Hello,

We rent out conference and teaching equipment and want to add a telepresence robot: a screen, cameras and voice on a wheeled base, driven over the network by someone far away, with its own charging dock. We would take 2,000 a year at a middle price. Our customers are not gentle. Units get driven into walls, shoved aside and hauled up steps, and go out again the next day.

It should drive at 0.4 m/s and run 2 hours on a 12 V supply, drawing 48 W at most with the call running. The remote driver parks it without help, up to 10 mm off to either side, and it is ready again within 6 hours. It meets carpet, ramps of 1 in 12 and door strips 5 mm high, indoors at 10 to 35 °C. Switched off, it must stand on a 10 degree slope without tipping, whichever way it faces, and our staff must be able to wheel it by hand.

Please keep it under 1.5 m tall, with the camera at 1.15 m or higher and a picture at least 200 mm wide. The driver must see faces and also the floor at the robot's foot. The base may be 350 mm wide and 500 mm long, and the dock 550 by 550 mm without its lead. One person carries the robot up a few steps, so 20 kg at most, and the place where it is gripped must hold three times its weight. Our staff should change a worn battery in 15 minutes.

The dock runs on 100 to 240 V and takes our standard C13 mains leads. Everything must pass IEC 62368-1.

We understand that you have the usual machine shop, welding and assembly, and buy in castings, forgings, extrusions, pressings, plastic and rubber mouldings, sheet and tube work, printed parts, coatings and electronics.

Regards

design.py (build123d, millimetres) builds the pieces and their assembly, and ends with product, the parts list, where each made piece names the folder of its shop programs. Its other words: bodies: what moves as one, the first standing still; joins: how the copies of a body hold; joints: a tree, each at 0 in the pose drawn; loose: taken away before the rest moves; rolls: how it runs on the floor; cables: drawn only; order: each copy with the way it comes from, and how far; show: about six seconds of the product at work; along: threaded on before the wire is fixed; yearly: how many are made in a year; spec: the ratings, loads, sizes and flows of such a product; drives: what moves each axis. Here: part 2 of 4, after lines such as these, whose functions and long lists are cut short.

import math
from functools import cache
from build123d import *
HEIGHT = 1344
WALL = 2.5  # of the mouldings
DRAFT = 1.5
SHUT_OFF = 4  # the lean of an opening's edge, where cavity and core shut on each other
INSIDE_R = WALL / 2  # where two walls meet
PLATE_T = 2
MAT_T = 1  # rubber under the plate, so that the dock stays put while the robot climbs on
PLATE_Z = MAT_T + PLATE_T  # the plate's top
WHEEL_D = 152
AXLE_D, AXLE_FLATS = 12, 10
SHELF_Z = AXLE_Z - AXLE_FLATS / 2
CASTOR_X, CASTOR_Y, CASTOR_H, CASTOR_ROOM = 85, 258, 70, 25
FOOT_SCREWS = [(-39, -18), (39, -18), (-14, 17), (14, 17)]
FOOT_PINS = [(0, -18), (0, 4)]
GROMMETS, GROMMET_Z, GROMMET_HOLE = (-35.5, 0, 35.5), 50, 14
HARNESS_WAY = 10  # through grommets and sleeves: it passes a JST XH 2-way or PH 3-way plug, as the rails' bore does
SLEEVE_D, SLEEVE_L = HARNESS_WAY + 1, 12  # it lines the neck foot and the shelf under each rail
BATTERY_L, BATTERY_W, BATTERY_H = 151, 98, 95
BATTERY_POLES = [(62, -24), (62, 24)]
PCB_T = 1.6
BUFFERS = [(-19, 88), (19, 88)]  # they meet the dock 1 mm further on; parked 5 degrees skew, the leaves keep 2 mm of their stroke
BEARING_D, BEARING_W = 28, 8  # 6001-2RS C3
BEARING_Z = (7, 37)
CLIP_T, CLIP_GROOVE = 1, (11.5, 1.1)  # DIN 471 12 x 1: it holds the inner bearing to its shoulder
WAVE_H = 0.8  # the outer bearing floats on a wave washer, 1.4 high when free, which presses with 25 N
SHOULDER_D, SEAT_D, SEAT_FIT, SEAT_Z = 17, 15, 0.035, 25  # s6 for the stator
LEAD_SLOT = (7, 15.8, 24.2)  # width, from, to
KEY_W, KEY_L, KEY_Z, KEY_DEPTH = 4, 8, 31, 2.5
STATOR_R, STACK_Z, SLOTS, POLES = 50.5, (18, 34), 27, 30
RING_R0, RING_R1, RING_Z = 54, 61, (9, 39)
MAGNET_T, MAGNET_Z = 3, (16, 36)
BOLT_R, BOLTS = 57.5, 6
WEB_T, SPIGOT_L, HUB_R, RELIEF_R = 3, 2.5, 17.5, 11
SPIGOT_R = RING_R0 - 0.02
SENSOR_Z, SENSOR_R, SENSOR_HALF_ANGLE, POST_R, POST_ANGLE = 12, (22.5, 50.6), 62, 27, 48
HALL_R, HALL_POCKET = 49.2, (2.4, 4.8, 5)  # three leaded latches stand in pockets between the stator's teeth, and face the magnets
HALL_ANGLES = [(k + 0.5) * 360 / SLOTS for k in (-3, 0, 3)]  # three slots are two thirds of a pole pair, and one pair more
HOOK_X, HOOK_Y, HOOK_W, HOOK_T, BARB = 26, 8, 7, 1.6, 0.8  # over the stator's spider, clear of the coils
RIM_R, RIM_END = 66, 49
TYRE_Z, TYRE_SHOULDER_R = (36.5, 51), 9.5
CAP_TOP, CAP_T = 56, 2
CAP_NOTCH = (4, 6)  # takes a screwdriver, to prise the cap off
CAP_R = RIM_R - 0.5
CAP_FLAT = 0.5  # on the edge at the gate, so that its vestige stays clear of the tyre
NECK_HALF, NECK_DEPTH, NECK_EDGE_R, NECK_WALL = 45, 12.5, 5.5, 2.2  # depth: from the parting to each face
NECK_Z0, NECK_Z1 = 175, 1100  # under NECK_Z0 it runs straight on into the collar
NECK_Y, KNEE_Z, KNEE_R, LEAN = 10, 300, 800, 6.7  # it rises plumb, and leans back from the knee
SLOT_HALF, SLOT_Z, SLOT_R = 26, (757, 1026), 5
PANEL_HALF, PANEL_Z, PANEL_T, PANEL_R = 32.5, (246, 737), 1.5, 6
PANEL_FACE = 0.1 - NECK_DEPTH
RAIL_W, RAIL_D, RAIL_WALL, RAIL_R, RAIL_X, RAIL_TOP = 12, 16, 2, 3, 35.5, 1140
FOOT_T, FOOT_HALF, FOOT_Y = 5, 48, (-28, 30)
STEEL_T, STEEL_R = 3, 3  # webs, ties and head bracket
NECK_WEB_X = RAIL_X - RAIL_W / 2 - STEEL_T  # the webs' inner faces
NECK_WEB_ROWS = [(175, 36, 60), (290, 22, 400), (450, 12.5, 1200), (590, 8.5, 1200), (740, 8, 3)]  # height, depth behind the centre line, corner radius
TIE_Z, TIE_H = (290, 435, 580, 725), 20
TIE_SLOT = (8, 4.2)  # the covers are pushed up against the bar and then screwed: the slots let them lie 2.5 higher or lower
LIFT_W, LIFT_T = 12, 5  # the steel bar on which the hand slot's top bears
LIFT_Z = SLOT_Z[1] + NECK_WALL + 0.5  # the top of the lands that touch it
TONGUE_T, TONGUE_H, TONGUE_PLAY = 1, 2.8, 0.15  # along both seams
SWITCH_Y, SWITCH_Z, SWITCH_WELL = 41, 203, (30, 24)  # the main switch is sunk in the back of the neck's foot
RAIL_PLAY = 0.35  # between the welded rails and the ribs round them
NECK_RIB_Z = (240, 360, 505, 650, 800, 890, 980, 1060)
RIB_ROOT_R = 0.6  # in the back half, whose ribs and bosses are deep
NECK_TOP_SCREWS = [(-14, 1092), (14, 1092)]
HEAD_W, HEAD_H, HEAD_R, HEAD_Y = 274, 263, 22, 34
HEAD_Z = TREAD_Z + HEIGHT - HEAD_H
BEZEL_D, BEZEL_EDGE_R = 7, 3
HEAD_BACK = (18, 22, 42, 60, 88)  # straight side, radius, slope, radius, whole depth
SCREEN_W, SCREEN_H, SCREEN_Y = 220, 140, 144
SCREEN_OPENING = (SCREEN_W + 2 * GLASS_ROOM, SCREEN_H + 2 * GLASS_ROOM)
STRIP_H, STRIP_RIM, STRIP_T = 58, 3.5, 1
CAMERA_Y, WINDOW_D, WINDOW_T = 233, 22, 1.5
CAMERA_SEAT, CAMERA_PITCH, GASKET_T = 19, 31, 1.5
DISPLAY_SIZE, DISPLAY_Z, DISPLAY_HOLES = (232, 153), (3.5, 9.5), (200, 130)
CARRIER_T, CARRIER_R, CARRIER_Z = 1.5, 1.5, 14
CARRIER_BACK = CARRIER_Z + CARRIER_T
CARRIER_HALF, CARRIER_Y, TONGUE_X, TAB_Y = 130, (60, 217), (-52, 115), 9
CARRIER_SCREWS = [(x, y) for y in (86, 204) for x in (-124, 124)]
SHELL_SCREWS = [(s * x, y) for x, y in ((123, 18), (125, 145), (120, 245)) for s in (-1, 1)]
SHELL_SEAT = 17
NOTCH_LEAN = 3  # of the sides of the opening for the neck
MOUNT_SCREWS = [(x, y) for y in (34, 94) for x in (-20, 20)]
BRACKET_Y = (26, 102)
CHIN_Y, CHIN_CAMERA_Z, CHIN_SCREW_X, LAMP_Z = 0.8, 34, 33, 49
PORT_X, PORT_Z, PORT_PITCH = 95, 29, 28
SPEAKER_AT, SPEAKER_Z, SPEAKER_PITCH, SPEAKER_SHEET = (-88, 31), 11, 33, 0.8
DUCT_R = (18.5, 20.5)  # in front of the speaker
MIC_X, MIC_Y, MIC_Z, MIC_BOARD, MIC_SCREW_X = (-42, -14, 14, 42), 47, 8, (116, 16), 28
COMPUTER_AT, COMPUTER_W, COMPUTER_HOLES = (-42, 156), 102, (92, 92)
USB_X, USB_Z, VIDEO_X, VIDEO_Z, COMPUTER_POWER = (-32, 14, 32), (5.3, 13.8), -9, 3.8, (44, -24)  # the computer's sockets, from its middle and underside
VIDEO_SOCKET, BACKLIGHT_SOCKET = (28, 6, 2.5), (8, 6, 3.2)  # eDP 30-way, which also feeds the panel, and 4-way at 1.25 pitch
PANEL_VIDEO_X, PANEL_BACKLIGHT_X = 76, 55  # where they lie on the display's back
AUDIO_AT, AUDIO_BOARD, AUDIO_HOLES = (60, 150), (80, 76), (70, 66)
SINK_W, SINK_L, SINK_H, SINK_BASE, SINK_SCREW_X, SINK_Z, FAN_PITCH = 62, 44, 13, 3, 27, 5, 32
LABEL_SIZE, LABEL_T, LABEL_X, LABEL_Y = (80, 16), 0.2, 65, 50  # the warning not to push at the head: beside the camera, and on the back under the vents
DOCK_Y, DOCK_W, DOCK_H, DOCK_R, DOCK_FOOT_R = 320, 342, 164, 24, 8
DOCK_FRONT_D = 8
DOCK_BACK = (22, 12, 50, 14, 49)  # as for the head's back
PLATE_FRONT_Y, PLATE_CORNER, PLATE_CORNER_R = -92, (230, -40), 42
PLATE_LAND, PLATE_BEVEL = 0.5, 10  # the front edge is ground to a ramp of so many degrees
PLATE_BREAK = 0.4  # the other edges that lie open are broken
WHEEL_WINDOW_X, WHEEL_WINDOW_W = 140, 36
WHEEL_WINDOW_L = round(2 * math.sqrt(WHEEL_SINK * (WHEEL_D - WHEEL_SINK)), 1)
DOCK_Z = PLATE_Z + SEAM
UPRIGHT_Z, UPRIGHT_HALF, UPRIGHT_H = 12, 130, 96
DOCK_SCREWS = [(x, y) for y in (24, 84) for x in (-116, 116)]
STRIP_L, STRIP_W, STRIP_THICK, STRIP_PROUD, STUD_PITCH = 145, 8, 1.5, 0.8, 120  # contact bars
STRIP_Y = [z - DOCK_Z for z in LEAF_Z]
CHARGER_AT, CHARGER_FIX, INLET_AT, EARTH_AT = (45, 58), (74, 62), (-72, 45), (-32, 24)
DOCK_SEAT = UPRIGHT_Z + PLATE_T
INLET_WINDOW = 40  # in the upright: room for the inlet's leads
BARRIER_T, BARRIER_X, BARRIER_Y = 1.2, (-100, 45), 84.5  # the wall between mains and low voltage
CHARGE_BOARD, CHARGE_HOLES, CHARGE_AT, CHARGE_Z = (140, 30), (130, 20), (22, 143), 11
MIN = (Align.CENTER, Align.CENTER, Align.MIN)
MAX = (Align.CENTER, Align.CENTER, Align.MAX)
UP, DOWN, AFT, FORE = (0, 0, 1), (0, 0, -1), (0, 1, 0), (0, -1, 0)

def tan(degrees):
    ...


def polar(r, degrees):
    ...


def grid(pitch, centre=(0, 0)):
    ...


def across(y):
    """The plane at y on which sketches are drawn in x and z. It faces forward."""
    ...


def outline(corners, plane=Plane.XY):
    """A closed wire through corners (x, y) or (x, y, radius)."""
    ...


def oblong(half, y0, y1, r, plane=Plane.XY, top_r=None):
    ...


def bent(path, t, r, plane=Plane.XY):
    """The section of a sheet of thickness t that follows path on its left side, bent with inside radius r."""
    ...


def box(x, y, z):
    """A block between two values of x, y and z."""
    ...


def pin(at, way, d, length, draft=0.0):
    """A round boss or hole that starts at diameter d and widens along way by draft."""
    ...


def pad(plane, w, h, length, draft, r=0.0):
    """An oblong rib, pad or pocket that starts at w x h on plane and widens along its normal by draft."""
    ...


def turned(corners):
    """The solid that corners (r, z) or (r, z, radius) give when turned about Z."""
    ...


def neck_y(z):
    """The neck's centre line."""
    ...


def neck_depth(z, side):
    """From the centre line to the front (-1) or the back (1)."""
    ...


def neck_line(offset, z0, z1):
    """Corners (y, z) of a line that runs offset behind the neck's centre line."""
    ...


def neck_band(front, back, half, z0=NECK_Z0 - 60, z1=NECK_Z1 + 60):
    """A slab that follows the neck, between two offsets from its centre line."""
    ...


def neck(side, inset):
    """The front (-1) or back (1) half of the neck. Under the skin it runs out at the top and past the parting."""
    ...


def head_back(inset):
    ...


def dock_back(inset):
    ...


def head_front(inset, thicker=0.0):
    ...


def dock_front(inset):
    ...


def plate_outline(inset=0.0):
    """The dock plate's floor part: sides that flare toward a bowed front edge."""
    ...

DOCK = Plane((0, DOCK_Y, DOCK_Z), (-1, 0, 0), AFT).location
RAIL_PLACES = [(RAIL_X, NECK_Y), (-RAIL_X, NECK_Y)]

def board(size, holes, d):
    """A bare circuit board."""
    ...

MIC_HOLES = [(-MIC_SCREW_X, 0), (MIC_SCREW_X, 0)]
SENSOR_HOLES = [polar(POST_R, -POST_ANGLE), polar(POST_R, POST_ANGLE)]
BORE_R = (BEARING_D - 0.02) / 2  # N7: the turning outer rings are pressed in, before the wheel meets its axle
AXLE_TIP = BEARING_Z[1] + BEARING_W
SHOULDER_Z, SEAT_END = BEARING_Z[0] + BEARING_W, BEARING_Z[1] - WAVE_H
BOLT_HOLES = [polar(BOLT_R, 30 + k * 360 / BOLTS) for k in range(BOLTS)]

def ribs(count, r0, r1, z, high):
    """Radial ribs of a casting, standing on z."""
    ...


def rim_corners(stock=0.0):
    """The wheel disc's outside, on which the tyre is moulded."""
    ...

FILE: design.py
def make_wheel_disc(stock=0.0):
    """With stock: as cast."""
    face, mouth, floor, lean = RING_Z[1], BEARING_Z[1], AXLE_TIP, stock * 0.7
    outside, nose = face + WEB_T, face - SPIGOT_L - stock
    corners = [(0, floor + 1), (RELIEF_R - 0.2, floor + 1, 0.6), (RELIEF_R, floor - stock), (BORE_R - stock - lean, floor - stock, 1.2 * stock)]
    corners += [(BORE_R - stock, mouth - stock)] if stock else [(BORE_R, mouth + 0.5), (BORE_R + 0.5, mouth)]
    corners += [(HUB_R - 0.2, mouth - stock), (HUB_R, face, 0.8), (SPIGOT_R - 3, face, 0.8), (SPIGOT_R - 2.7, nose)]
    corners += [(SPIGOT_R + stock, nose)] if stock else [(SPIGOT_R - 0.4, nose), (SPIGOT_R, nose + 0.4)]
    corners += [(SPIGOT_R + stock + lean, face - stock, 0.4), *rim_corners(stock), (RIM_R - 2.6, RIM_END), (RIM_R - 3.1, outside, 1), (HUB_R + 0.4, outside, 1.5), (HUB_R, floor + 3.5, 2), (0, floor + 3.5)]
    with BuildPart() as disc:
        add(turned(corners))
        add(ribs(BOLTS, HUB_R - 1, RIM_R - 2, outside, 3))
        add([pin((x, y, face - 1), UP, 3.4, WEB_T + 1, 2) for x, y in BOLT_HOLES], mode=Mode.SUBTRACT)
        add([pad(Plane((x, y, face)), 3.4, HOOK_W + 1, WEB_T, 3, 0.5) for x, y in grid((2 * (HOOK_X + 0.1 - 1.7), 2 * HOOK_Y))], mode=Mode.SUBTRACT)  # for the cap's hooks
    return disc.part


def make_tyre():
    z0, z1 = TYRE_Z
    r = WHEEL_D / 2
    with BuildPart() as tyre:
        add(turned([(RIM_R, z0), (r, z0, 2.5), (r, z1, TYRE_SHOULDER_R), (RIM_R - 0.25, z1), *rim_corners()[::-1], (RIM_R, RING_Z[1])]))
    return tyre.part


def make_wheel_cap():
    r, catch = CAP_R, RING_Z[1] - 0.1
    with BuildPart() as cap:
        with BuildSketch(Plane.XZ):
            with BuildLine():
                SagittaArc((-r + 0.1, RIM_END + CAP_T), (r - 0.1, RIM_END + CAP_T), CAP_TOP - RIM_END - CAP_T)
                Polyline((r - 0.1, RIM_END + CAP_T), (r, RIM_END), (r - 2.5, RIM_END))
                SagittaArc((2.5 - r, RIM_END), (r - 2.5, RIM_END), CAP_TOP - RIM_END - CAP_T)
                Polyline((2.5 - r, RIM_END), (-r, RIM_END), (-r + 0.1, RIM_END + CAP_T))
            make_face()
            split(bisect_by=Plane.YZ)
        revolve(axis=Axis.Z)
        with Locations((r, 0, RIM_END)):
            Box(2 * CAP_NOTCH[0], CAP_NOTCH[1], 2 * CAP_T, align=MIN, mode=Mode.SUBTRACT)
        split(bisect_by=Plane((0, CAP_FLAT - r, RIM_END), z_dir=(0, 1, -tan(DRAFT))))
        back_x, root = HOOK_X - HOOK_T, CAP_TOP - CAP_T
        hook = [(back_x - 0.3, root), (back_x, catch - 2.8), (HOOK_X - 0.2, catch - 2.8), (HOOK_X + BARB, catch - 0.9), (HOOK_X + BARB, catch - 0.5), (HOOK_X, catch + 0.1), (HOOK_X, RIM_END - 1), (HOOK_X + BARB, RIM_END), (HOOK_X + BARB + 0.1, root)]
        for x, y in grid((2, 2 * HOOK_Y)):  # hooks, ramped both ways so that a blade prises the cap off
            blade = Solid.extrude(Face(outline([(x * u, v) for u, v in hook], across(y - HOOK_W))), (0, 2 * HOOK_W, 0))
            add(blade & pad(Plane((x * HOOK_X, y, catch - 3)), 10, HOOK_W - 0.3, 20, 0.6))
    return cap.part


# ---------------------------------------------------------------- neck

RAIL_Z = SHELF_Z + FOOT_T
NECK_SCREWS = [(0, z) for z in TIE_Z] + NECK_TOP_SCREWS
NECK_SEAT = -STEEL_T / 2 - NECK_WALL  # the screws' heads, from the centre line


def rail_line(z0, z1):
    """A rail's centre line between two heights, from the rail's foot."""
    tangent = KNEE_R * tan(LEAN / 2)
    knee, end = Vector(0, 0, KNEE_Z - RAIL_Z), Vector(0, neck_y(z1) - NECK_Y, z1 - RAIL_Z)
    enter, leave = knee - (0, 0, tangent), knee + (end - knee).normalized() * tangent
    return Wire([Edge.make_line((0, 0, z0 - RAIL_Z), enter), Edge.make_tangent_arc(enter, UP, leave), Edge.make_line(leave, end)])


def make_neck_rail():
    with BuildPart() as rail:
        with BuildSketch():
            RectangleRounded(RAIL_W, RAIL_D, RAIL_R)
            RectangleRounded(RAIL_W - 2 * RAIL_WALL, RAIL_D - 2 * RAIL_WALL, RAIL_R - RAIL_WALL, mode=Mode.SUBTRACT)
        sweep(path=rail_line(RAIL_Z, RAIL_TOP))
    return rail.part


def make_neck_foot():
    with BuildPart() as foot:
        with BuildSketch():
            add(Face(oblong(FOOT_HALF, *FOOT_Y, 5)))
            for places, d in ((FOOT_SCREWS, 6.6), (FOOT_PINS, 5), (RAIL_PLACES, SLEEVE_D)):
                with Locations(*places):
                    Circle(d / 2, mode=Mode.SUBTRACT)
        extrude(amount=FOOT_T)
    return foot.part


def make_neck_web():
    """Stitch-welded along a rail's inner face, as deep as the neck's flare allows."""
    front = neck_line(-RAIL_D / 2, NECK_Z0 - 15, NECK_WEB_ROWS[-1][0])
    behind = [(neck_y(z) + depth, z, r) for z, depth, r in NECK_WEB_ROWS]
    with BuildPart() as web:
        with BuildSketch():
            add(Face(outline([(FOOT_Y[0] + 4, RAIL_Z), (FOOT_Y[1] - 4, RAIL_Z), *behind, (*front[2], 3), front[1], (*front[0], 60)])))
        extrude(amount=STEEL_T)
    return web.part


def make_neck_bar():
    with BuildPart() as bar:
        Box(2 * RAIL_X - RAIL_W, LIFT_W, LIFT_T, align=MIN)
    return bar.part


def make_neck_tie():
    with BuildPart() as tie:
        with BuildSketch():
            Rectangle(2 * NECK_WEB_X, TIE_H)
            SlotOverall(*TIE_SLOT, rotation=90, mode=Mode.SUBTRACT)
        extrude(amount=STEEL_T)
    return tie.part


def make_head_bracket():
    half, (y0, y1) = RAIL_X + RAIL_W / 2 + STEEL_T, BRACKET_Y
    reach, low = neck_y(RAIL_TOP) - HEAD_Y, RAIL_TOP - HEAD_Z - 4
    with BuildPart() as bracket:
        add(Solid.extrude(bent([(-half, reach), (-half, CARRIER_BACK), (half, CARRIER_BACK), (half, reach)], STEEL_T, STEEL_R, across(y0)), (0, y1 - y0, 0)))
        with BuildSketch(Plane.YZ):
            Polygon((y1, CARRIER_BACK + 20), (y1, reach), (low, reach), (low, reach - 12), align=None)
        extrude(amount=half, both=True, mode=Mode.SUBTRACT)
        with Locations(*[(x, y, CARRIER_BACK) for x, y in MOUNT_SCREWS]):
            Cylinder(3, 10, mode=Mode.SUBTRACT)  # wide enough to centre the head on the neck
    return bracket.part


def neck_wells(inset):
    return [pin((x, neck_y(z) + NECK_SEAT + inset, z), FORE, 6.4 + 1.7 * inset, 14, 1) for x, z in NECK_SCREWS]


def neck_ribs(side):
    """Ribs across one half. Those in front stand back from the tongues."""
    return [pad(Plane((0, neck_y(z) + (1 if side > 0 else -TONGUE_H - 0.7), z), (1, 0, 0), (0, side, 0)), 2 * NECK_HALF, 1.2, 45, 0.6) for z in NECK_RIB_Z]


def rib_notches(side):
    """Room in those ribs for the rails and their webs."""
    rooms = []
    for z in NECK_RIB_Z:
        y, slope = neck_y(z), neck_y(z + 0.5) - neck_y(z - 0.5)
        face = side * (RAIL_D / 2 * math.hypot(1, slope) + 0.7 * slope + RAIL_PLAY)
        notches = [(RAIL_X, face, RAIL_W)] + [(NECK_WEB_X + STEEL_T / 2, 50 if side > 0 else face, STEEL_T)] * (z < NECK_WEB_ROWS[-1][0])
        rooms += [pad(Plane((s * x, y + deep, z), (1, 0, 0), (0, -side, 0)), w + 2 * RAIL_PLAY, 8, abs(deep) + 1, 0.6) for x, deep, w in notches for s in (-1, 1)]
    return rooms


def lift_land(side):
    """A level land on the hand slot's top wall."""
    return pad(Plane((0, neck_y(LIFT_Z) + side * LIFT_W / 4, LIFT_Z - 1), (1, 0, 0), (0, side, 0)), 2 * (SLOT_HALF - SLOT_R) - 2, 2, LIFT_W, 0.6)


def neck_tongues(play=0.0):
    """The back half's two tongues; with play, their rebates in the front half."""
    inner, ends = NECK_HALF - NECK_WALL - 2 * play, (NECK_Z0 + 5 - 4 * play, NECK_Z1 - 5 + 4 * play)
    return (neck_band(-TONGUE_H - play, 1, NECK_HALF - NECK_WALL + TONGUE_T + play, *ends) - box((-inner, inner), (-50, 200), (0, HEIGHT))).solids()


def switch_well(inset):
    w, h = SWITCH_WELL
    with BuildPart() as well:
        add(pad(Plane((0, SWITCH_Y - inset, SWITCH_Z), (1, 0, 0), AFT), w + 1.8 * inset, h + 1.8 * inset, 16, 6, 3 + inset))
        fillet(well.faces().sort_by(Axis.Y)[0].edges(), INSIDE_R + inset)
    return well.part


def make_neck_front():
    with BuildPart() as half:
        add(neck(-1, 0))
        with BuildPart(mode=Mode.SUBTRACT):
            add(neck(-1, NECK_WALL))
            with BuildPart(mode=Mode.SUBTRACT):
                add(neck_ribs(-1))
                add(rib_notches(-1), mode=Mode.SUBTRACT)
            add(neck_wells(NECK_WALL) + [lift_land(-1)], mode=Mode.SUBTRACT)
        add(neck_wells(0) + neck_tongues(TONGUE_PLAY), mode=Mode.SUBTRACT)
        add([pin((x, neck_y(z), z), FORE, 3.3, 5) for x, z in NECK_SCREWS], mode=Mode.SUBTRACT)
    return half.part


def make_neck_back():
    tips = [(x, neck_y(z) + STEEL_T / 2 * (1 if z in TIE_Z else -1), z) for x, z in NECK_SCREWS]
    with BuildPart() as half:
        add(neck(1, 0))
        with BuildPart(mode=Mode.SUBTRACT) as room:
            add(neck(1, NECK_WALL))
            add(neck_ribs(1), mode=Mode.SUBTRACT)
            fillet([edge for edge in room.edges(Select.NEW) if edge.length > 3], RIB_ROOT_R)
            add(rib_notches(1))
            add(neck(1, NECK_WALL), mode=Mode.INTERSECT)
            add([pin(tip, AFT, 6, 40, 0.6) for tip in tips], mode=Mode.SUBTRACT)  # bosses
            fillet(room.edges(Select.NEW), RIB_ROOT_R)
            add(switch_well(NECK_WALL), mode=Mode.SUBTRACT)
            fillet(room.edges(Select.NEW), INSIDE_R)
            add(lift_land(1), mode=Mode.SUBTRACT)
        add([pin(tip, AFT, 6, 2, 0.6) for tip in tips[len(TIE_Z) :]] + neck_tongues())
        add([switch_well(0), pad(Plane((0, SWITCH_Y, SWITCH_Z), (1, 0, 0), FORE), *SWITCH_CUT, NECK_WALL, 0)], mode=Mode.SUBTRACT)
        add([pin((x, y, z), AFT, 2.4, neck_y(z) + neck_depth(z, 1) - 1.9 - y, -0.5) for x, y, z in tips], mode=Mode.SUBTRACT)
    return half.part


def make_neck_panel():
    with BuildPart() as panel:
        add(neck_band(PANEL_FACE, PANEL_FACE + PANEL_T, NECK_HALF))
        with BuildSketch(across(100)):
            add(Face(oblong(PANEL_HALF, *PANEL_Z, PANEL_R)))
        extrude(amount=140, mode=Mode.INTERSECT)
    return panel.part


# ---------------------------------------------------------------- head

STRIP_BACK = STRIP_T + 2.3
SPEAKER_HOLES = grid((SPEAKER_PITCH, SPEAKER_PITCH), SPEAKER_AT)
CAMERA_HOLES = (-CAMERA_PITCH / 2, CAMERA_PITCH / 2)
NOTCH_END = neck_y(HEAD_Z + 6) + NECK_DEPTH + 0.4 - HEAD_Y


def strip_outline(grow):
    return Face(oblong(HEAD_W / 2 - STRIP_RIM + grow, STRIP_RIM - grow, STRIP_H + grow, HEAD_R - STRIP_RIM + grow, top_r=1 + grow))


def speaker_duct():
    """A ring between the grille and the speaker, with rounded roots."""
    (bore, outer), top = DUCT_R, SPEAKER_Z - 1.2
    lean, foot = (top - STRIP_BACK) * tan(1), (bore - 3, outer + 3)
    ring = [(outer + lean, STRIP_BACK, INSIDE_R), (outer, top), (bore, top), (bore - lean, STRIP_BACK, INSIDE_R)]
    return turned([(foot[0], WALL), (foot[1], WALL), (foot[1], STRIP_BACK), *ring, (foot[0], STRIP_BACK)])


def make_bezel():
    with BuildPart() as bezel:
        add(head_front(0))
        with BuildPart(mode=Mode.SUBTRACT):
            add(head_front(WALL))
            add(box((-HEAD_W, HEAD_W), (0, STRIP_H + 2), (0, 2 * BEZEL_D)), mode=Mode.SUBTRACT)
            add(head_front(WALL, STRIP_BACK - WALL))  # behind the cloth
            add(pin((0, CAMERA_Y, 0), UP, WINDOW_D + 1, WALL + 0.8), mode=Mode.SUBTRACT)
        with BuildPart():  # a fence round the display
            add(pad(Plane((0, SCREEN_Y, BEZEL_D - 1), (1, 0, 0), DOWN), DISPLAY_SIZE[0] + 3, DISPLAY_SIZE[1] + 3, 4, 1, 2))
            add(pad(Plane((0, SCREEN_Y, 1)), DISPLAY_SIZE[0] + 0.4, DISPLAY_SIZE[1] + 0.4, 6, 1, 0.6), mode=Mode.SUBTRACT)
        with Locations(SPEAKER_AT):
            add(speaker_duct())
        bosses = [(p, CARRIER_Z, 6, 2.3) for p in CARRIER_SCREWS] + [(p, SHELL_SEAT, 6, 2.3) for p in SHELL_SCREWS] + [(p, SPEAKER_Z, 6, 2.3) for p in SPEAKER_HOLES]
        bosses += [((x, CAMERA_Y), CAMERA_SEAT, 4.8, 1.75) for x in CAMERA_HOLES] + [((x, MIC_Y), MIC_Z, 4.8, 1.75) for x, _ in MIC_HOLES]
        add([pin((*p, z), DOWN, d, z - 2, 0.6) for p, z, d, _ in bosses])
        add([pin((*p, z), DOWN, hole + 0.05, z - WALL, -0.5) for p, z, _, hole in bosses], mode=Mode.SUBTRACT)
        extrude(strip_outline(0.2), amount=STRIP_T, mode=Mode.SUBTRACT)
        add(pad(Plane((0, STRIP_H - 0.2, STRIP_T), (1, 0, 0), DOWN), HEAD_W, 0.8, STRIP_T, 3), mode=Mode.SUBTRACT)  # the strip's seam runs out at both edges
        with Locations((0, CAMERA_Y)):
            Cylinder(WINDOW_D / 2 + 0.1, WINDOW_T, align=MIN, mode=Mode.SUBTRACT)
        with BuildSketch():
            with Locations((0, SCREEN_Y)):
                RectangleRounded(*SCREEN_OPENING, 0.6)
            with Locations((0, CAMERA_Y)):
                Circle(7.5)
            with Locations(*[(x, MIC_Y) for x in MIC_X]):
                Circle(2.2)
            for k in range(-3, 4):  # grille behind the cloth
                with Locations((SPEAKER_AT[0] + 4.6 * k, SPEAKER_AT[1])):
                    SlotOverall(round(2 * math.sqrt(17**2 - (4.6 * k) ** 2)), 2.8, rotation=90)
        extrude(amount=STRIP_BACK, mode=Mode.SUBTRACT)
    return bezel.part


def make_speaker_cloth():
    with BuildPart() as cloth:
        extrude(strip_outline(0), amount=STRIP_T)
    return cloth.part


def make_camera_window():
    with BuildPart() as window:
        Cylinder(WINDOW_D / 2, WINDOW_T, align=MIN)
    return window.part


def make_display_gasket():
    with BuildPart() as gasket:
        with BuildSketch():
            RectangleRounded(DISPLAY_SIZE[0] - 1, DISPLAY_SIZE[1] - 1, 2)
            RectangleRounded(*(size + 0.6 for size in SCREEN_OPENING), 1, mode=Mode.SUBTRACT)
        extrude(amount=GASKET_T)
    return gasket.part


def wells(places, seat, d, inset):
    """Screw wells that open to the back of the head or the dock."""
    return [pin((x, y, seat + WALL - inset), UP, d + 1.6 * inset, 80, 1) for x, y in places]


def neck_notch(grow):
    """The opening in the head's underside for the neck and the chin cover."""
    half = NECK_HALF + 0.4 + grow
    mouth = half + 100 * tan(NOTCH_LEAN)
    corners = [(mouth, NOTCH_END - 100), (half, NOTCH_END + grow, 5), (-half, NOTCH_END + grow, 5), (-mouth, NOTCH_END - 100)]
    return Solid.extrude(Face(outline(corners, across(9))), (0, -70, 0))


def port_opening():
    return pad(Plane((PORT_X, 6, PORT_Z), (1, 0, 0), FORE), 18, 10, 60, 1, 2)


def make_head_shell():
    with BuildPart() as shell:
        add(head_back(0))
        with BuildPart(mode=Mode.SUBTRACT):
            add(head_back(WALL))
            add(wells(SHELL_SCREWS, SHELL_SEAT, 7, WALL), mode=Mode.SUBTRACT)
        add(wells(SHELL_SCREWS, SHELL_SEAT, 7, 0), mode=Mode.SUBTRACT)
        add([pin((x, y, SHELL_SEAT), UP, 3.3, 3) for x, y in SHELL_SCREWS], mode=Mode.SUBTRACT)
        add([neck_notch(0), port_opening()], mode=Mode.SUBTRACT)
        with BuildSketch(Plane.XY.offset(HEAD_BACK[-1])):  # vents
            with Locations((0, 130)):
                with GridLocations(7, 40, 15, 3):
                    SlotOverall(34, 3, rotation=90)
        extrude(amount=-3, mode=Mode.SUBTRACT)
    return shell.part


def chin_wells(inset):
    return [pin((x, TAB_Y - WALL + inset, CHIN_CAMERA_Z), FORE, 6.6 + 1.6 * inset, TAB_Y - WALL + inset - CHIN_Y, 1) for x in (-CHIN_SCREW_X, CHIN_SCREW_X)]


def make_chin_cover():
    at, seat = CHIN_CAMERA_Z, CHIN_Y + CAMERA_SEAT
    with BuildPart() as chin:
        add(neck_notch(-0.25) & box((-60, 60), (CHIN_Y, CHIN_Y + WALL), (BEZEL_D + 0.2, neck_y(HEAD_Z) - NECK_DEPTH - HEAD_Y - 0.3)))
        add(chin_wells(WALL) + [pin((0, CHIN_Y, at), AFT, WINDOW_D + 2, WALL + 0.8)])
        add([pin((x, seat, at), FORE, 4.8, CAMERA_SEAT - 1, 0.6) for x in CAMERA_HOLES])
        add([pin((x, seat, at), FORE, 1.8, CAMERA_SEAT - WALL, -0.5) for x in CAMERA_HOLES], mode=Mode.SUBTRACT)
        add(chin_wells(0) + [pin((x, TAB_Y, at), FORE, 3.4, 3) for x in (-CHIN_SCREW_X, CHIN_SCREW_X)], mode=Mode.SUBTRACT)
        add([pin((0, CHIN_Y, at), AFT, WINDOW_D + 0.2, WINDOW_T), pin((0, CHIN_Y, at), AFT, 15, 4), pin((0, CHIN_Y, LAMP_Z), AFT, 3.05, WALL)], mode=Mode.SUBTRACT)
    return chin.part


BOX_FLANGE, BOX_DEPTH, BOX_R, BOX_WALL = 2, 28, 20.2, 1.6


def make_speaker_box():
    with BuildPart() as cup:
        with BuildSketch():
            RectangleRounded(42, 42, 4)
            with GridLocations(SPEAKER_PITCH, SPEAKER_PITCH, 2, 2):
                Circle(1.65, mode=Mode.SUBTRACT)
        extrude(amount=BOX_FLANGE)
        add(turned([(0, 0), (BOX_R, 0), (BOX_R - 0.5, BOX_DEPTH, 3), (0, BOX_DEPTH)]))
        add(turned([(0, 0), (BOX_R - BOX_WALL, 0), (BOX_R - BOX_WALL - 0.5, BOX_DEPTH - BOX_WALL, 3 - BOX_WALL), (0, BOX_DEPTH - BOX_WALL)]), mode=Mode.SUBTRACT)
        with Locations((0, 13, BOX_DEPTH)):  # for the lead
            Cylinder(1.6, 6, mode=Mode.SUBTRACT)
    return cup.part


DISPLAY_SCREWS = grid(DISPLAY_HOLES, (0, SCREEN_Y))
COMPUTER_SCREWS, AUDIO_SCREWS = grid(COMPUTER_HOLES, COMPUTER_AT), grid(AUDIO_HOLES, AUDIO_AT)
PORT_SCREWS = (PORT_X - PORT_PITCH / 2, PORT_X + PORT_PITCH / 2)
FLEX_WINDOW, LEAD_HOLE = (70, 94), (68, 47)


def make_carrier():
    root = TAB_Y + 6
    (x0, x1), (y0, y1) = TONGUE_X, CARRIER_Y
    tabs = [(x - 10, x + 10) for x in (-CHIN_SCREW_X, CHIN_SCREW_X)] + [(2 * PORT_X - x1, x1)]
    with BuildPart() as carrier:
        with BuildSketch(Plane.XY.offset(CARRIER_Z)):
            add(Face(outline([(x1, root), (x1, y0, 3), (CARRIER_HALF, y0, 4), (CARRIER_HALF, y1, 4), (-CARRIER_HALF, y1, 4), (-CARRIER_HALF, y0, 4), (x0, y0, 3), (x0, root, 4)])))
            with Locations(*[(math.copysign(CARRIER_HALF, x), y) for x, y in SHELL_SCREWS[2:4]]):
                RectangleRounded(20, 12, 3, mode=Mode.SUBTRACT)
            with Locations(FLEX_WINDOW):
                RectangleRounded(44, 12, 3, mode=Mode.SUBTRACT)
            for places, d in ((CARRIER_SCREWS + DISPLAY_SCREWS, 3.4), (COMPUTER_SCREWS + AUDIO_SCREWS, 4.2), (MOUNT_SCREWS, 6.4), ([LEAD_HOLE], GROMMET_HOLE)):
                with Locations(*places):
                    Circle(d / 2, mode=Mode.SUBTRACT)
        extrude(amount=CARRIER_T)
        add([Solid.extrude(bent([(TAB_Y, CHIN_CAMERA_Z + 8), (TAB_Y, CARRIER_Z), (root, CARRIER_Z)], CARRIER_T, CARRIER_R, Plane.YZ.offset(a)), (b - a, 0, 0)) for a, b in tabs])
        add([pin((x, TAB_Y, CHIN_CAMERA_Z), AFT, 4.2, CARRIER_T) for x in (-CHIN_SCREW_X, CHIN_SCREW_X)] + [pin((x, TAB_Y, PORT_Z), AFT, 3.4, CARRIER_T) for x in PORT_SCREWS], mode=Mode.SUBTRACT)
        add(pad(Plane((PORT_X, TAB_Y, PORT_Z), (1, 0, 0), AFT), 17, 9.5, CARRIER_T, 0, 1), mode=Mode.SUBTRACT)
    return carrier.part

FAN_SCREWS = [(-FAN_PITCH / 2, -FAN_PITCH / 2), (FAN_PITCH / 2, FAN_PITCH / 2)]
SINK_SCREWS = [(-SINK_SCREW_X, 0), (SINK_SCREW_X, 0)]


def sink_section():
    """Fins, and two thick ones that take the fan's screws."""
    fins = sorted([(x, 1.4) for x in (-21.5, -10, -5, 0, 5, 10, 21.5)] + [(x, 5) for x, _ in FAN_SCREWS], reverse=True)
    comb = [p for x, t in fins for p in ((x + t / 2, SINK_BASE), (x + t / 2, SINK_H), (x - t / 2, SINK_H), (x - t / 2, SINK_BASE))]
    return [(-SINK_W / 2, 0), (SINK_W / 2, 0), (SINK_W / 2, SINK_BASE), *comb, (-SINK_W / 2, SINK_BASE)]


def make_heat_sink():
    with BuildPart() as sink:
        with BuildSketch(Plane.XZ):
            Polygon(*sink_section(), align=None)
        extrude(amount=SINK_L / 2, both=True)
        for places, d in ((SINK_SCREWS, 3.4), (FAN_SCREWS, 3)):
            with Locations(*places):
                Cylinder(d / 2, SINK_H, align=MIN, mode=Mode.SUBTRACT)
    return sink.part


# ---------------------------------------------------------------- dock

STUDS = [(x, y) for y in STRIP_Y for x in (-STUD_PITCH / 2, STUD_PITCH / 2)]
CHARGER_SCREWS, CHARGE_SCREWS = grid(CHARGER_FIX, CHARGER_AT), grid(CHARGE_HOLES, CHARGE_AT)
DOCK_POSTS = [(x, z - DOCK_Z) for x, z in BUFFERS]  # they pass the robot's push on to the steel upright


PLATE_BOW_R = (PLATE_CORNER[0] ** 2 + (PLATE_CORNER[1] - PLATE_FRONT_Y) ** 2) / (2 * (PLATE_CORNER[1] - PLATE_FRONT_Y))  # of the front edge


def wheel_windows():
    """The tyres rest on the upper rims of their broken edges."""
    with BuildSketch() as windows:
        with Locations((-WHEEL_WINDOW_X, 0), (WHEEL_WINDOW_X, 0)):
            RectangleRounded(WHEEL_WINDOW_W, WHEEL_WINDOW_L - 2 * PLATE_BREAK, 2)
    return windows.sketch


def make_dock_plate(ground=True):
    """Not ground: as cut and bent."""
    start, upright = DOCK_Y + DOCK_FRONT_D - 2, DOCK_Y + UPRIGHT_Z
    with BuildPart() as plate:
        with Locations((0, 0, MAT_T)):
            add(Solid.extrude(plate_outline().face(), (0, 0, PLATE_T)))
        extrude(wheel_windows(), amount=PLATE_Z, mode=Mode.SUBTRACT)
        if ground:
            chamfer([edge for edge in plate.edges().group_by(Axis.Z)[-1] if edge.center().Y < DOCK_Y], PLATE_BREAK)
        extrude(bent([(upright, PLATE_Z + UPRIGHT_H), (upright, PLATE_Z), (start, PLATE_Z)], PLATE_T, PLATE_T, Plane.YZ), amount=UPRIGHT_HALF, both=True)
        with BuildSketch(Plane(DOCK).offset(UPRIGHT_Z)):
            for places, d in ((DOCK_SCREWS + [EARTH_AT], 4), (CHARGER_SCREWS, 3.4)):
                with Locations(*places):
                    Circle(d / 2)
            with Locations(INLET_AT):
                RectangleRounded(INLET_WINDOW, INLET_WINDOW, 4)
        extrude(amount=PLATE_T, mode=Mode.SUBTRACT)
        if ground:
            edge, out = MAT_T + PLATE_LAND, PLATE_BOW_R + 2
            with Locations((0, PLATE_FRONT_Y + PLATE_BOW_R)):
                add(turned([(out, edge - 2 * tan(PLATE_BEVEL)), (out, edge + PLATE_T), (PLATE_BOW_R - PLATE_T / tan(PLATE_BEVEL), edge + PLATE_T)]), mode=Mode.SUBTRACT)
    return plate.part


def make_dock_mat():
    with BuildPart() as mat:
        extrude(plate_outline(1), amount=MAT_T, dir=UP)
    return mat.part


def make_dock_front():
    with BuildPart() as panel:
        add(dock_front(0))
        add(dock_front(WALL), mode=Mode.SUBTRACT)
        bosses = [(p, UPRIGHT_Z, 7, 2.85) for p in DOCK_SCREWS] + [(p, UPRIGHT_Z, 8, 5) for p in DOCK_POSTS] + [(p, CHARGE_Z, 6, 2.35) for p in CHARGE_SCREWS]
        add([pin((*p, z), DOWN, d, z - 2, 0.6) for p, z, d, _ in bosses])
        add([pin((*p, z), DOWN, hole, z - 2, -0.5) for p, z, _, hole in bosses], mode=Mode.SUBTRACT)
        with BuildPart():  # a fence that shuts the upright's window, so that no mains lead can stray to the bars
            add(pad(Plane((*INLET_AT, UPRIGHT_Z - 0.3), (1, 0, 0), DOWN), INLET_WINDOW + 2 * BARRIER_T + 2, INLET_WINDOW + 2 * BARRIER_T + 2, UPRIGHT_Z - 2, 0.6, 4 + BARRIER_T))
            add(pad(Plane((*INLET_AT, 1)), INLET_WINDOW + 1.8, INLET_WINDOW + 1.8, UPRIGHT_Z, 0.6, 4), mode=Mode.SUBTRACT)
        with BuildSketch():  # seats for the bars
            with Locations(*[(0, y) for y in STRIP_Y]):
                SlotOverall(STRIP_L + 0.4, STRIP_W + 0.4)
        extrude(amount=STRIP_THICK - STRIP_PROUD, mode=Mode.SUBTRACT)
        with Locations(*STUDS):
            Cylinder(1.7, WALL, align=MIN, mode=Mode.SUBTRACT)
    return panel.part


def upright_notch(grow):
    """The opening in the dock's underside for the plate's upright."""
    half, end = UPRIGHT_HALF + 0.5 + grow, DOCK_SEAT + 0.5 + grow
    mouth = half + end * tan(SHUT_OFF)
    return Solid.extrude(Face(outline([(mouth, 0), (half, end), (-half, end), (-mouth, 0)], across(4))), (0, -64, 0))


def mains_barrier():
    """Walls round the inlet and the mains terminals. They come down to the upright, and step over the charger's terminal block and case."""
    (x0, x1), start = BARRIER_X, CHARGER_AT[0] - CHARGER_SIZE[0] / 2 - 0.8
    foot, deep = DOCK_SEAT + 0.5, DOCK_BACK[-1] - DOCK_SEAT
    walls = pad(Plane(((x0 + x1) / 2, BARRIER_Y, foot)), x1 - x0, BARRIER_T, deep, 0.5) + pad(Plane((x0, BARRIER_Y / 2, foot)), BARRIER_T, BARRIER_Y + BARRIER_T, deep, 0.5)
    steps = ((start, TERMINAL_TOP - 2.5), (start + CHARGER_STEP, CHARGER_SIZE[2]))
    return walls.cut(*(pad(Plane((x + 50, BARRIER_Y, foot + high), (1, 0, 0), DOWN), 100, 10, deep, 0.6) for x, high in steps))


def make_dock_back():
    """It has no vents: the charger's heat leaves by the steel upright and the plate."""
    with BuildPart() as shell:
        add(dock_back(0))
        with BuildPart(mode=Mode.SUBTRACT) as room:
            add(dock_back(WALL))
            add(wells(DOCK_SCREWS, DOCK_SEAT, 8, WALL), mode=Mode.SUBTRACT)
            fillet(room.faces().sort_by(Axis.Z)[-1].edges(), INSIDE_R)
            add(mains_barrier(), mode=Mode.SUBTRACT)
        add(wells(DOCK_SCREWS, DOCK_SEAT, 8, 0), mode=Mode.SUBTRACT)
        add([pin((x, y, DOCK_SEAT), UP, 4, 3) for x, y in DOCK_SCREWS] + [upright_notch(0)], mode=Mode.SUBTRACT)
        with BuildSketch(Plane.XY.offset(DOCK_BACK[-1])):
            with Locations(INLET_AT):  # IEC 60320 C14
                RectangleRounded(*INLET_CUT, 2)
        extrude(amount=-3, mode=Mode.SUBTRACT)
    return shell.part


def make_dock_bar():
    with BuildPart() as bar:
        with BuildSketch():
            SlotOverall(STRIP_L, STRIP_W)
            with GridLocations(STUD_PITCH, 0, 2, 1):
                Circle(1.5, mode=Mode.SUBTRACT)
        extrude(amount=STRIP_THICK)
    return bar.part


# ---------------------------------------------------------------- standard parts

HEADS = {"ISO4762": {5: (8.5, 5), 6: (10, 6)}, "ISO7380": {4: (7.6, 2.2), 5: (9.5, 2.75)}, "ISO7045": {2: (4, 1.6), 3: (5.6, 2.4)}, "TAPPING": {2.2: (4.2, 1.8), 2.9: (5.5, 2.4), 3.5: (6.6, 2.9)}}
CLINCH = {3: (4.2, 6.3, 1.5), 4: (5.4, 7.9, 2), 5: (6.4, 8.7, 2), 6: (8.7, 11, 4)}  # shank, body, height
NUTS = {3: (5.5, 2.4), 4: (7, 4.6), 10: (15, 10), 12: (15, 3)}  # across flats, height
NUT_FLANGES = {4: (10, 0.8), 10: (21.8, 1.5)}  # diameter, edge; their teeth are left off
TAG_T = 0.75


@cache
def make_screw(kind, d, length):
    wide, high = HEADS[kind][d]
    point = [(0.1 * d, -length), (d / 2, 0.8 * d - length)] if kind == "TAPPING" else [(0.39 * d, -length), (d / 2, 0.11 * d - length)]
    with BuildPart() as screw:
        add(turned([(0, -length), *point, (d / 2, 0), (wide / 2, 0), (wide / 2, high, high * {"ISO4762": 0.1, "ISO7380": 0.85}.get(kind, 0.55)), (0, high)]))
        with BuildSketch(Plane.XY.offset(high)):
            if kind in ("ISO4762", "ISO7380"):
                RegularPolygon(d * (0.41 if kind == "ISO4762" else 0.31), 6, major_radius=False)
            else:
                Rectangle(d, 0.22 * d)
                Rectangle(0.22 * d, d)
        extrude(amount=-0.55 * high, mode=Mode.SUBTRACT)
    return screw.part


@cache
def make_nut(d):
    flats, high = NUTS[d]
    with BuildPart() as nut:
        with BuildSketch():
            RegularPolygon(flats / 2, 6, major_radius=False)
        extrude(amount=high)
        if d in NUT_FLANGES:
            wide, edge = NUT_FLANGES[d]
            add(turned([(0, 0), (wide / 2, 0), (wide / 2, edge), (flats / 2 - 0.2, edge + 0.22 * (wide - flats)), (0, edge + 0.22 * (wide - flats))]))
        Cylinder(d / 2, 30, mode=Mode.SUBTRACT)
    return nut.part


@cache
def make_clinch_nut(d):
    shank, body, high = CLINCH[d]
    return turned([(d / 2, -0.9), (shank / 2, -0.9), (shank / 2, 0), (body / 2, 0), (body / 2, high), (d / 2, high)])


@cache
def make_sleeve(outer, bore, length):
    """A standoff, a spring pin or a ring magnet."""
    return turned([(bore / 2, 0), (outer / 2, 0), (outer / 2, length), (bore / 2, length)])


CLIP_LUG, CLIP_BACK, CLIP_GAP = 3.3, 1.8, 3.3


def make_circlip():
    inner = CLIP_GROOVE[0] / 2
    with BuildPart() as clip:
        with BuildSketch():
            with Locations((0, 0.2 * CLIP_BACK)):
                Circle(inner + 0.8 * CLIP_BACK)
            with Locations((0, -0.6 * inner)):
                Rectangle(CLIP_GAP + 2 * CLIP_LUG, inner + CLIP_LUG, align=(Align.CENTER, Align.MAX))
            Circle(inner + CLIP_LUG, mode=Mode.INTERSECT)
            Circle(inner, mode=Mode.SUBTRACT)
            Rectangle(CLIP_GAP, 4 * inner, align=(Align.CENTER, Align.MAX), mode=Mode.SUBTRACT)
            with Locations(*[polar(inner + CLIP_LUG / 2, a) for a in (-63, -117)]):  # for the pliers
                Circle(0.85, mode=Mode.SUBTRACT)
        extrude(amount=CLIP_T)
    return clip.part


WAVE_D, WAVE_T, WAVES = (12.2, 18), 0.2, 3


def make_wave_washer():
    swing = (WAVE_H - WAVE_T) / 2
    rims = [Edge.make_spline([(*polar(d / 2, a), swing + polar(swing, WAVES * a)[0]) for a in range(0, 360, 10)], periodic=True) for d in WAVE_D]
    with BuildPart() as washer:
        extrude(Face.make_surface_from_curves(*rims), amount=WAVE_T, dir=UP)
    return washer.part


def make_lead_sleeve():
    """A ring of silicone tube, oval as it sits in the axle's slot."""
    width, z0, z1 = LEAD_SLOT
    with BuildPart() as sleeve:
        with BuildSketch(Plane.YZ.offset(4.5)):
            with Locations((0, (z0 + z1) / 2)):
                SlotOverall(z1 - z0, width, rotation=90)
                SlotOverall(z1 - z0 - 1, width - 1, rotation=90, mode=Mode.SUBTRACT)
        extrude(amount=5)
    return sleeve.part


BUFFER_D = 20  # diameter at the contact block
BUFFER_D2 = 15.5  # diameter at the tip
BUFFER_H = 10  # height with the adhesive
BUFFER_ROUND = 3.0  # rounding of the tip
BUFFER_GLUE = 0.2  # adhesive thickness


def make_buffer_foot():
    with BuildPart() as foot:
        with Locations((0, 0, -(BUFFER_H + BUFFER_GLUE) / 2)):
            Cone(BUFFER_D2 / 2, BUFFER_D / 2, BUFFER_H - BUFFER_GLUE)
        fillet(foot.edges().group_by(Axis.Z)[0], BUFFER_ROUND)
    return foot.part


def make_buffer_glue():
    with BuildPart() as glue:
        with Locations((0, 0, -BUFFER_GLUE / 2)):
            Cylinder(BUFFER_D / 2 - 0.2, BUFFER_GLUE)
    return glue.part


@cache
def make_stud(d, length):
    return turned([(0, 0), (d / 2, 0), (d / 2, length - 0.12 * d), (0.38 * d, length), (0, length)])


@cache
def make_ring_terminal(d):
    with BuildPart() as terminal:
        with BuildSketch():
            Circle(d)
            Rectangle(2 * d, 2.8, align=(Align.MIN, Align.CENTER))
            Circle(d / 2 + 0.15, mode=Mode.SUBTRACT)
        extrude(amount=TAG_T)
        add(pin((2 * d - 1, 0, 1.65), (1, 0, 0), 3.3, 5))
    return terminal.part


def make_bearing_inner():
    return turned([(AXLE_D / 2, 0, 0.3), (8.55, 0), (8.55, BEARING_W), (AXLE_D / 2, BEARING_W, 0.3)])


def make_bearing_outer():
    """With the balls and the two seals, which lie under its faces."""
    return turned([(8.85, 0.4), (12.4, 0.4), (12.4, 0), (BEARING_D / 2, 0, 0.3), (BEARING_D / 2, BEARING_W, 0.3), (12.4, BEARING_W), (12.4, BEARING_W - 0.4), (8.85, BEARING_W - 0.4)])


def make_key():
    with BuildPart() as key:
        with BuildSketch(Plane.YZ):
            SlotOverall(KEY_L, KEY_W, rotation=90)
        extrude(amount=KEY_W)
    return key.part


YOKE_R, TOOTH_W, COIL_R, COIL_T = (30, 35), 4, (35.5, 47.5), 2.4


def make_stator():
    with BuildPart() as stator:
        with BuildSketch(Plane.XY.offset(STACK_Z[0])):  # laminations with T-shaped teeth
            with PolarLocations(0, SLOTS):
                Polygon((34, -TOOTH_W / 2), (48, -TOOTH_W / 2), (48.6, -4.7), (52, -5), (52, 5), (48.6, 4.7), (48, TOOTH_W / 2), (34, TOOTH_W / 2), align=None)
            Circle(YOKE_R[1])
            Circle(STATOR_R, mode=Mode.INTERSECT)
            Circle(YOKE_R[0], mode=Mode.SUBTRACT)
        extrude(amount=STACK_Z[1] - STACK_Z[0])
        add(turned([(SEAT_D / 2, SEAT_Z + 0.5), (SEAT_D / 2 + 0.5, SEAT_Z), (13, SEAT_Z), (13, 28), (YOKE_R[0], 28), (YOKE_R[0], 32), (13, 32), (13, SEAT_END - 1), (10, SEAT_END), (SEAT_D / 2, SEAT_END)]))  # spider
        add([pad(Plane((*polar(HALL_R + 0.2, a), STACK_Z[0]), (*polar(1, a), 0), UP), *HALL_POCKET, 0) for a in HALL_ANGLES], mode=Mode.SUBTRACT)
        add([pin((x, y, SENSOR_Z + PCB_T), UP, 5, 15) for x, y in SENSOR_HOLES])
        add([pin((x, y, SENSOR_Z + PCB_T), UP, 2, 6) for x, y in SENSOR_HOLES] + [box((0, SEAT_D / 2 + 1.8), (-KEY_W / 2, KEY_W / 2), (20, 40))], mode=Mode.SUBTRACT)
    return stator.part


def make_stator_coils():
    long = STACK_Z[1] - STACK_Z[0]
    with BuildPart() as coil:
        with BuildSketch(Plane.YZ.offset(COIL_R[0])):
            with Locations((0, sum(STACK_Z) / 2)):
                RectangleRounded(TOOTH_W + 3.9, long + 2 * COIL_T, 2.8)
                Rectangle(TOOTH_W, long, mode=Mode.SUBTRACT)
        extrude(amount=COIL_R[1] - COIL_R[0])
    with BuildPart() as coils:
        add(turned([(COIL_R[0] - 1.5, STACK_Z[0] - 2), (COIL_R[0] + 1, STACK_Z[0] - 2), (COIL_R[0] + 1, STACK_Z[0] - 0.3), (COIL_R[0] - 1.5, STACK_Z[0] - 0.3)]))  # the links from coil to coil
        with PolarLocations(0, SLOTS):
            add(coil.part)
    return coils.part


def make_magnets():
    with BuildPart() as magnets:
        with BuildSketch(Plane.XY.offset(MAGNET_Z[0])):
            Circle(RING_R0 - 0.05)
            Circle(RING_R0 - MAGNET_T, mode=Mode.SUBTRACT)
            with PolarLocations(RING_R0 - MAGNET_T, POLES):
                Rectangle(2 * MAGNET_T - 1.4, 1, mode=Mode.SUBTRACT)
        extrude(amount=MAGNET_Z[1] - MAGNET_Z[0])
    return magnets.part


CASTOR_D, CASTOR_W, CASTOR_OFF, CASTOR_HEAD, CASTOR_CUP, CASTOR_T, CASTOR_KING, CASTOR_HUB, CASTOR_AXLE = 50, 18, 22, 36, 4, 2, 12, 22, 6
CASTOR_AXIS = Location((CASTOR_OFF, 0, CASTOR_D / 2 - CASTOR_H), (90, 0, 0))


def make_castor_head():
    with BuildPart() as head:
        Cylinder(CASTOR_HEAD / 2, CASTOR_CUP, align=MAX)
        fillet(head.edges().sort_by(Axis.Z)[-1], CASTOR_CUP / 2)
        Cylinder(CASTOR_KING / 2, CASTOR_CUP + CASTOR_T + 2.4, align=MAX)
        with Locations((0, 0, -CASTOR_CUP - CASTOR_T - 0.4)):
            Cylinder(CASTOR_KING / 2 + 2.5, 2, align=MAX)  # the king pin's riveted end
        add(make_stud(10, 15))
    return head.part


def make_castor_fork():
    top = -CASTOR_CUP - 0.2
    with BuildPart() as fork:
        with BuildSketch(Plane.XY.offset(top)):
            Circle(CASTOR_HEAD / 2)
            Rectangle(CASTOR_HEAD * 0.7, CASTOR_HUB + 2 * CASTOR_T)
            Circle(CASTOR_KING / 2 + 0.1, mode=Mode.SUBTRACT)
        extrude(amount=-CASTOR_T)
        for s in (-1, 1):
            with BuildSketch(Plane.XZ.offset(s * (CASTOR_HUB + CASTOR_T) / 2)):
                with Locations((0, top - CASTOR_T / 2)):
                    Rectangle(CASTOR_HEAD * 0.7, CASTOR_T)
                with Locations((CASTOR_OFF, CASTOR_D / 2 - CASTOR_H)):
                    Circle(CASTOR_AXLE * 1.3)
                make_hull()
            extrude(amount=CASTOR_T / 2, both=True)
        with Locations(CASTOR_AXIS):
            Cylinder(CASTOR_AXLE * 0.85, CASTOR_HUB + 2 * CASTOR_T + CASTOR_AXLE * 0.8)  # axle heads
            Cylinder(CASTOR_AXLE * 0.85, CASTOR_HUB, mode=Mode.SUBTRACT)
            Cylinder(CASTOR_AXLE / 2, CASTOR_HUB)
    return fork.part


def make_castor_wheel():
    with BuildPart() as wheel:
        with Locations(CASTOR_AXIS):
            Cylinder(CASTOR_D / 2, CASTOR_W)
            fillet(wheel.edges().filter_by(GeomType.CIRCLE), CASTOR_W * 0.2)
            Cylinder(CASTOR_D * 0.37, CASTOR_W, mode=Mode.SUBTRACT)
            Cylinder(CASTOR_D * 0.37, CASTOR_W / 2)
            Cylinder(CASTOR_AXLE * 1.15, CASTOR_HUB - 0.4)
            Cylinder(CASTOR_AXLE / 2 + 0.1, CASTOR_HUB, mode=Mode.SUBTRACT)
    return wheel.part


def make_battery():
    with BuildPart() as battery:
        Box(BATTERY_L, BATTERY_W, BATTERY_H, align=MIN)
        fillet(battery.edges().filter_by(Axis.Z), 4)
        fillet(battery.edges().filter_by(Plane.XY), 2)
        for x, y in BATTERY_POLES:  # 6.3 mm tabs
            add([box((x + 1, x + 6), (y - 4, y + 4), (BATTERY_H, BATTERY_H + 3)), box((x - 8, x + 2), (y - 3.15, y + 3.15), (BATTERY_H + 2.2, BATTERY_H + 3))])
    return battery.part


BOOT_X, BOOT_W, BOOT_H = (-18, 7), 11, 5.5  # along a battery tab, from its pole


def make_battery_boot():
    """A push-on tag in a hood that covers the whole terminal."""
    with BuildPart() as boot:
        add(box(BOOT_X, (-BOOT_W / 2, BOOT_W / 2), (0.2, BOOT_H)))
        fillet(boot.edges().filter_by(Axis.X).group_by(Axis.Z)[-1], 1.5)
        add([box((0.7, BOOT_X[1]), (-4.3, 4.3), (0, 3.3)), box((-8.5, 1), (-3.15, 3.15), (2.22, 2.98))], mode=Mode.SUBTRACT)  # the tag grips the tab
        add(pin((BOOT_X[0], 0, 2.9), (1, 0, 0), 3.2, 10), mode=Mode.SUBTRACT)
    return boot.part


@cache
def make_grommet(t):
    r, way = GROMMET_HOLE / 2, HARNESS_WAY / 2
    return turned([(way, -t - 2.5), (r - 0.4, -t - 2.5), (r + 0.7, -t - 0.4), (r + 0.7, -t), (r, -t), (r, 0), (r + 2, 0, 0.8), (r + 2, 2, 0.8), (way, 2, 0.4)])


SWITCH_CUT, INLET_CUT = (19.2, 13), (27.5, 32)


def make_main_switch():
    end = SWITCH_CUT[0] / 2 - 0.2
    with BuildPart() as switch:
        Box(21, 15, 2, align=MIN)
        Box(SWITCH_CUT[0] - 0.3, SWITCH_CUT[1] - 0.3, 12.5, align=MAX)
        with BuildSketch(Plane.XZ):  # snap wedges
            Polygon((end, -0.8), (end, -8), (end + 0.75, -NECK_WALL - 0.4), align=None)
            mirror(about=Plane.YZ)
        extrude(amount=2.9, both=True)
        with BuildSketch(Plane.XZ):  # the rocker, on
            Polygon((-8, 2), (8, 2), (8, 2.3), (0, 2.4), (-7.5, 5), align=None)
        extrude(amount=5.5, both=True)
        with Locations((0, 0, -12.5), (7, 0, -12.5)):
            Box(0.8, 4.8, 7.5, align=MAX)
    return switch.part


def make_fuse_holder():
    with BuildPart() as holder:
        add(turned([(0, -26), (5, -26), (5, -10), (6, -10), (6, 0), (7.5, 0), (7.5, 2), (5.5, 2), (5.5, 7, 1), (0, 7)]))
        with Locations((-3, 0, -26), (3, 0, -26)):
            Box(0.8, 4.8, 7, align=MAX)
        with Locations((0, 0, 7)):
            Box(8, 1.2, 3, mode=Mode.SUBTRACT)
    return holder.part


def make_display():
    with BuildPart() as display:
        with Locations((0, 0, DISPLAY_Z[0])):
            Box(*DISPLAY_SIZE, DISPLAY_Z[1] - DISPLAY_Z[0], align=MIN)
        add([pin((x, y, CARRIER_Z), DOWN, 7, 5) for x, y in grid(DISPLAY_HOLES)])
        for x, size in ((PANEL_VIDEO_X, VIDEO_SOCKET), (PANEL_BACKLIGHT_X, BACKLIGHT_SOCKET)):  # their mouths face the carrier's window
            with Locations((x, FLEX_WINDOW[1] - SCREEN_Y - 11, DISPLAY_Z[1])):
                Box(*size, align=MIN)
        add([pin((x, y, CARRIER_Z), DOWN, 3, 6) for x, y in grid(DISPLAY_HOLES)], mode=Mode.SUBTRACT)
    return display.part


def make_display_glass():
    with BuildPart() as glass:
        with BuildSketch(Plane.XY.offset(0.3)):
            RectangleRounded(SCREEN_W, SCREEN_H, 0.5)
        extrude(amount=DISPLAY_Z[0] - 0.3)
    return glass.part


def make_camera():
    with BuildPart() as camera:
        add(board((38, 24), [(x, 0) for x in CAMERA_HOLES], 2.5))
        add(box((-5, 5), (4, 10), (PCB_T, PCB_T + 3.5)))  # socket
        with Locations((0, -3, PCB_T)):
            Box(9, 9, 1, align=MIN)
        add([box((-8, 8), (-8, 8), (-4, 0)), pin((0, 0, 0), DOWN, 14, 9)])  # lens holder
        add(pin((0, 0, -1), DOWN, 12, 8), mode=Mode.SUBTRACT)
    return camera.part


def make_camera_lens():
    with BuildPart() as lens:
        add(turned([(0, -3), (6, -3), (6, -11), (7, -11), (7, -15), (5.5, -15), (5, -14), (0, -15.3)]))  # M12 x 0.5
    return lens.part


def make_lamp():
    with BuildPart() as lamp:
        add(turned([(0, 0), (1.9, 0), (1.9, 1), (1.5, 1), (1.5, 5.15, 1.45), (0, 5.15)]))
        with Locations((-1.25, 0), (1.25, 0)):
            Box(0.5, 0.5, 4, align=MAX)
    return lamp.part


def make_microphone():
    return turned([(0, 0), (3, 0), (3, 2.7), (2.3, 2.7), (2.3, 2.5), (0, 2.5)])


def make_microphone_boot():
    high = MIC_Z - STRIP_BACK + 0.7  # squeezed by 13%
    return turned([(2.95, 0), (4, 0), (4, high, 0.5), (2.4, high), (2.4, 2.7), (2.95, 2.7)])


def make_speaker():
    with BuildPart() as speaker:
        with BuildSketch():
            RectangleRounded(40, 40, 3.4)
            with GridLocations(SPEAKER_PITCH, SPEAKER_PITCH, 2, 2):
                Circle(1.6, mode=Mode.SUBTRACT)
        extrude(amount=SPEAKER_SHEET)
        add(turned([(0, -18), (14, -18), (14, -16), (15, -16), (15, -10), (14, -10), (14, -8), (16.5, -8), (17.9, 0), (19.5, 0), (19.5, 2), (0, 2)]))  # magnet, basket and card ring
        add(turned([(0, -2.4), (5.6, -4.3), (13.3, 1.2), (17.5, 1.2), (17.5, 3), (0, 3)]), mode=Mode.SUBTRACT)  # cone
        with Locations((-3, -16, -9), (3, -16, -9)):
            Box(2.4, 3.4, 2)
    return speaker.part


def make_port():
    with BuildPart() as port:
        with BuildSketch():
            SlotOverall(PORT_PITCH + 8, 10)
        extrude(amount=7)
        Box(18, 10, 20, align=MIN)
        Box(16.4, 9, 6.6, align=MAX)
        with Locations((0, 0, -6.6)):
            Box(12.5, 5.1, 9, align=MIN, mode=Mode.SUBTRACT)  # USB type A
            with Locations((0, 1, 0.5)):
                Box(11, 1.8, 9, align=MIN)
        with GridLocations(PORT_PITCH, 0, 2, 1):
            Cylinder(1.5, 7, align=MIN, mode=Mode.SUBTRACT)
    return port.part


def make_computer():
    with BuildPart() as computer:
        add(board((COMPUTER_W, COMPUTER_W), grid(COMPUTER_HOLES), 3.2))
        add([box((-12, 12), (-12, 12), (PCB_T, SINK_Z))] + [pin((x, y, PCB_T), UP, 5.5, SINK_Z - PCB_T) for x, y in SINK_SCREWS])  # processor with its pad, and the sink's posts
        add([pin((x, y, 0), UP, 3, SINK_Z) for x, y in SINK_SCREWS], mode=Mode.SUBTRACT)
        with Locations((*COMPUTER_POWER, PCB_T)):  # JST XH 4-way, keyed, for the 12 V
            Box(5.8, 12.4, 7, align=MIN)
            with Locations((0, 0, 2)):
                Box(4.2, 10.8, 5, align=MIN, mode=Mode.SUBTRACT)
                with Locations((2.5, 0)):
                    Box(1, 8.5, 5, align=MIN, mode=Mode.SUBTRACT)
    return computer.part


def make_computer_sockets():
    with BuildPart() as sockets:
        add(box((-39, 39), (-48, -36), (PCB_T, PCB_T + 1)))
        add([box((x - 7, x + 7), (-50, -34), (PCB_T, USB_Z[1] + 3.4)) for x in USB_X])
        add([box((x - 6.25, x + 6.25), (-50, -42), (z - 2.55, z + 2.55)) for x in USB_X for z in USB_Z], mode=Mode.SUBTRACT)  # USB type A, two high
        with Locations((VIDEO_X, -47, VIDEO_Z)):  # eDP, as on the display
            Box(*VIDEO_SOCKET)
            with Locations((0, -2)):
                Box(VIDEO_SOCKET[0] - 4, 4, 1, mode=Mode.SUBTRACT)
    return sockets.part


def make_computer_cards():
    with BuildPart() as cards:  # memory and radio on their sockets
        add(box((-38, 38), (26, 49), (PCB_T, PCB_T + 2.4)))
        add([box((x - 4, x + 4), (31, 43), (PCB_T + 2.4, PCB_T + 3.6)) for x in (-31, -20, -9, 2)] + [box((14, 35), (29, 46), (PCB_T + 2.4, PCB_T + 4.4))])
    return cards.part


FAN_T = 10


def make_fan():
    with BuildPart() as fan:
        with BuildSketch():
            RectangleRounded(40, 40, 3.4)
            Circle(18.7, mode=Mode.SUBTRACT)
            Circle(10.5)
            with GridLocations(FAN_PITCH, FAN_PITCH, 2, 2):
                Circle(1.75, mode=Mode.SUBTRACT)
        extrude(amount=FAN_T)
        with PolarLocations(15, 3, start_angle=30):
            Box(10, 3.8, 2, align=MIN)
        with PolarLocations(14, 7):
            with Locations(Location((0, 0, 6), (35, 0, 0))):
                Box(7.6, 9, 0.8)
    return fan.part


def make_antenna():
    with BuildPart() as antenna:
        Box(46, 11, 0.4, align=MIN)
        Box(4, 3, 1.5, align=MIN)
    return antenna.part


def make_warning_label():
    with BuildPart() as label:
        with BuildSketch():
            RectangleRounded(*LABEL_SIZE, 2)
        extrude(amount=LABEL_T)
    return label.part


CHARGER_SIZE, CHARGER_STEP, TERMINAL_PITCH, TERMINAL_TOP = (99, 97, 30), 17, 9.5, 19.5
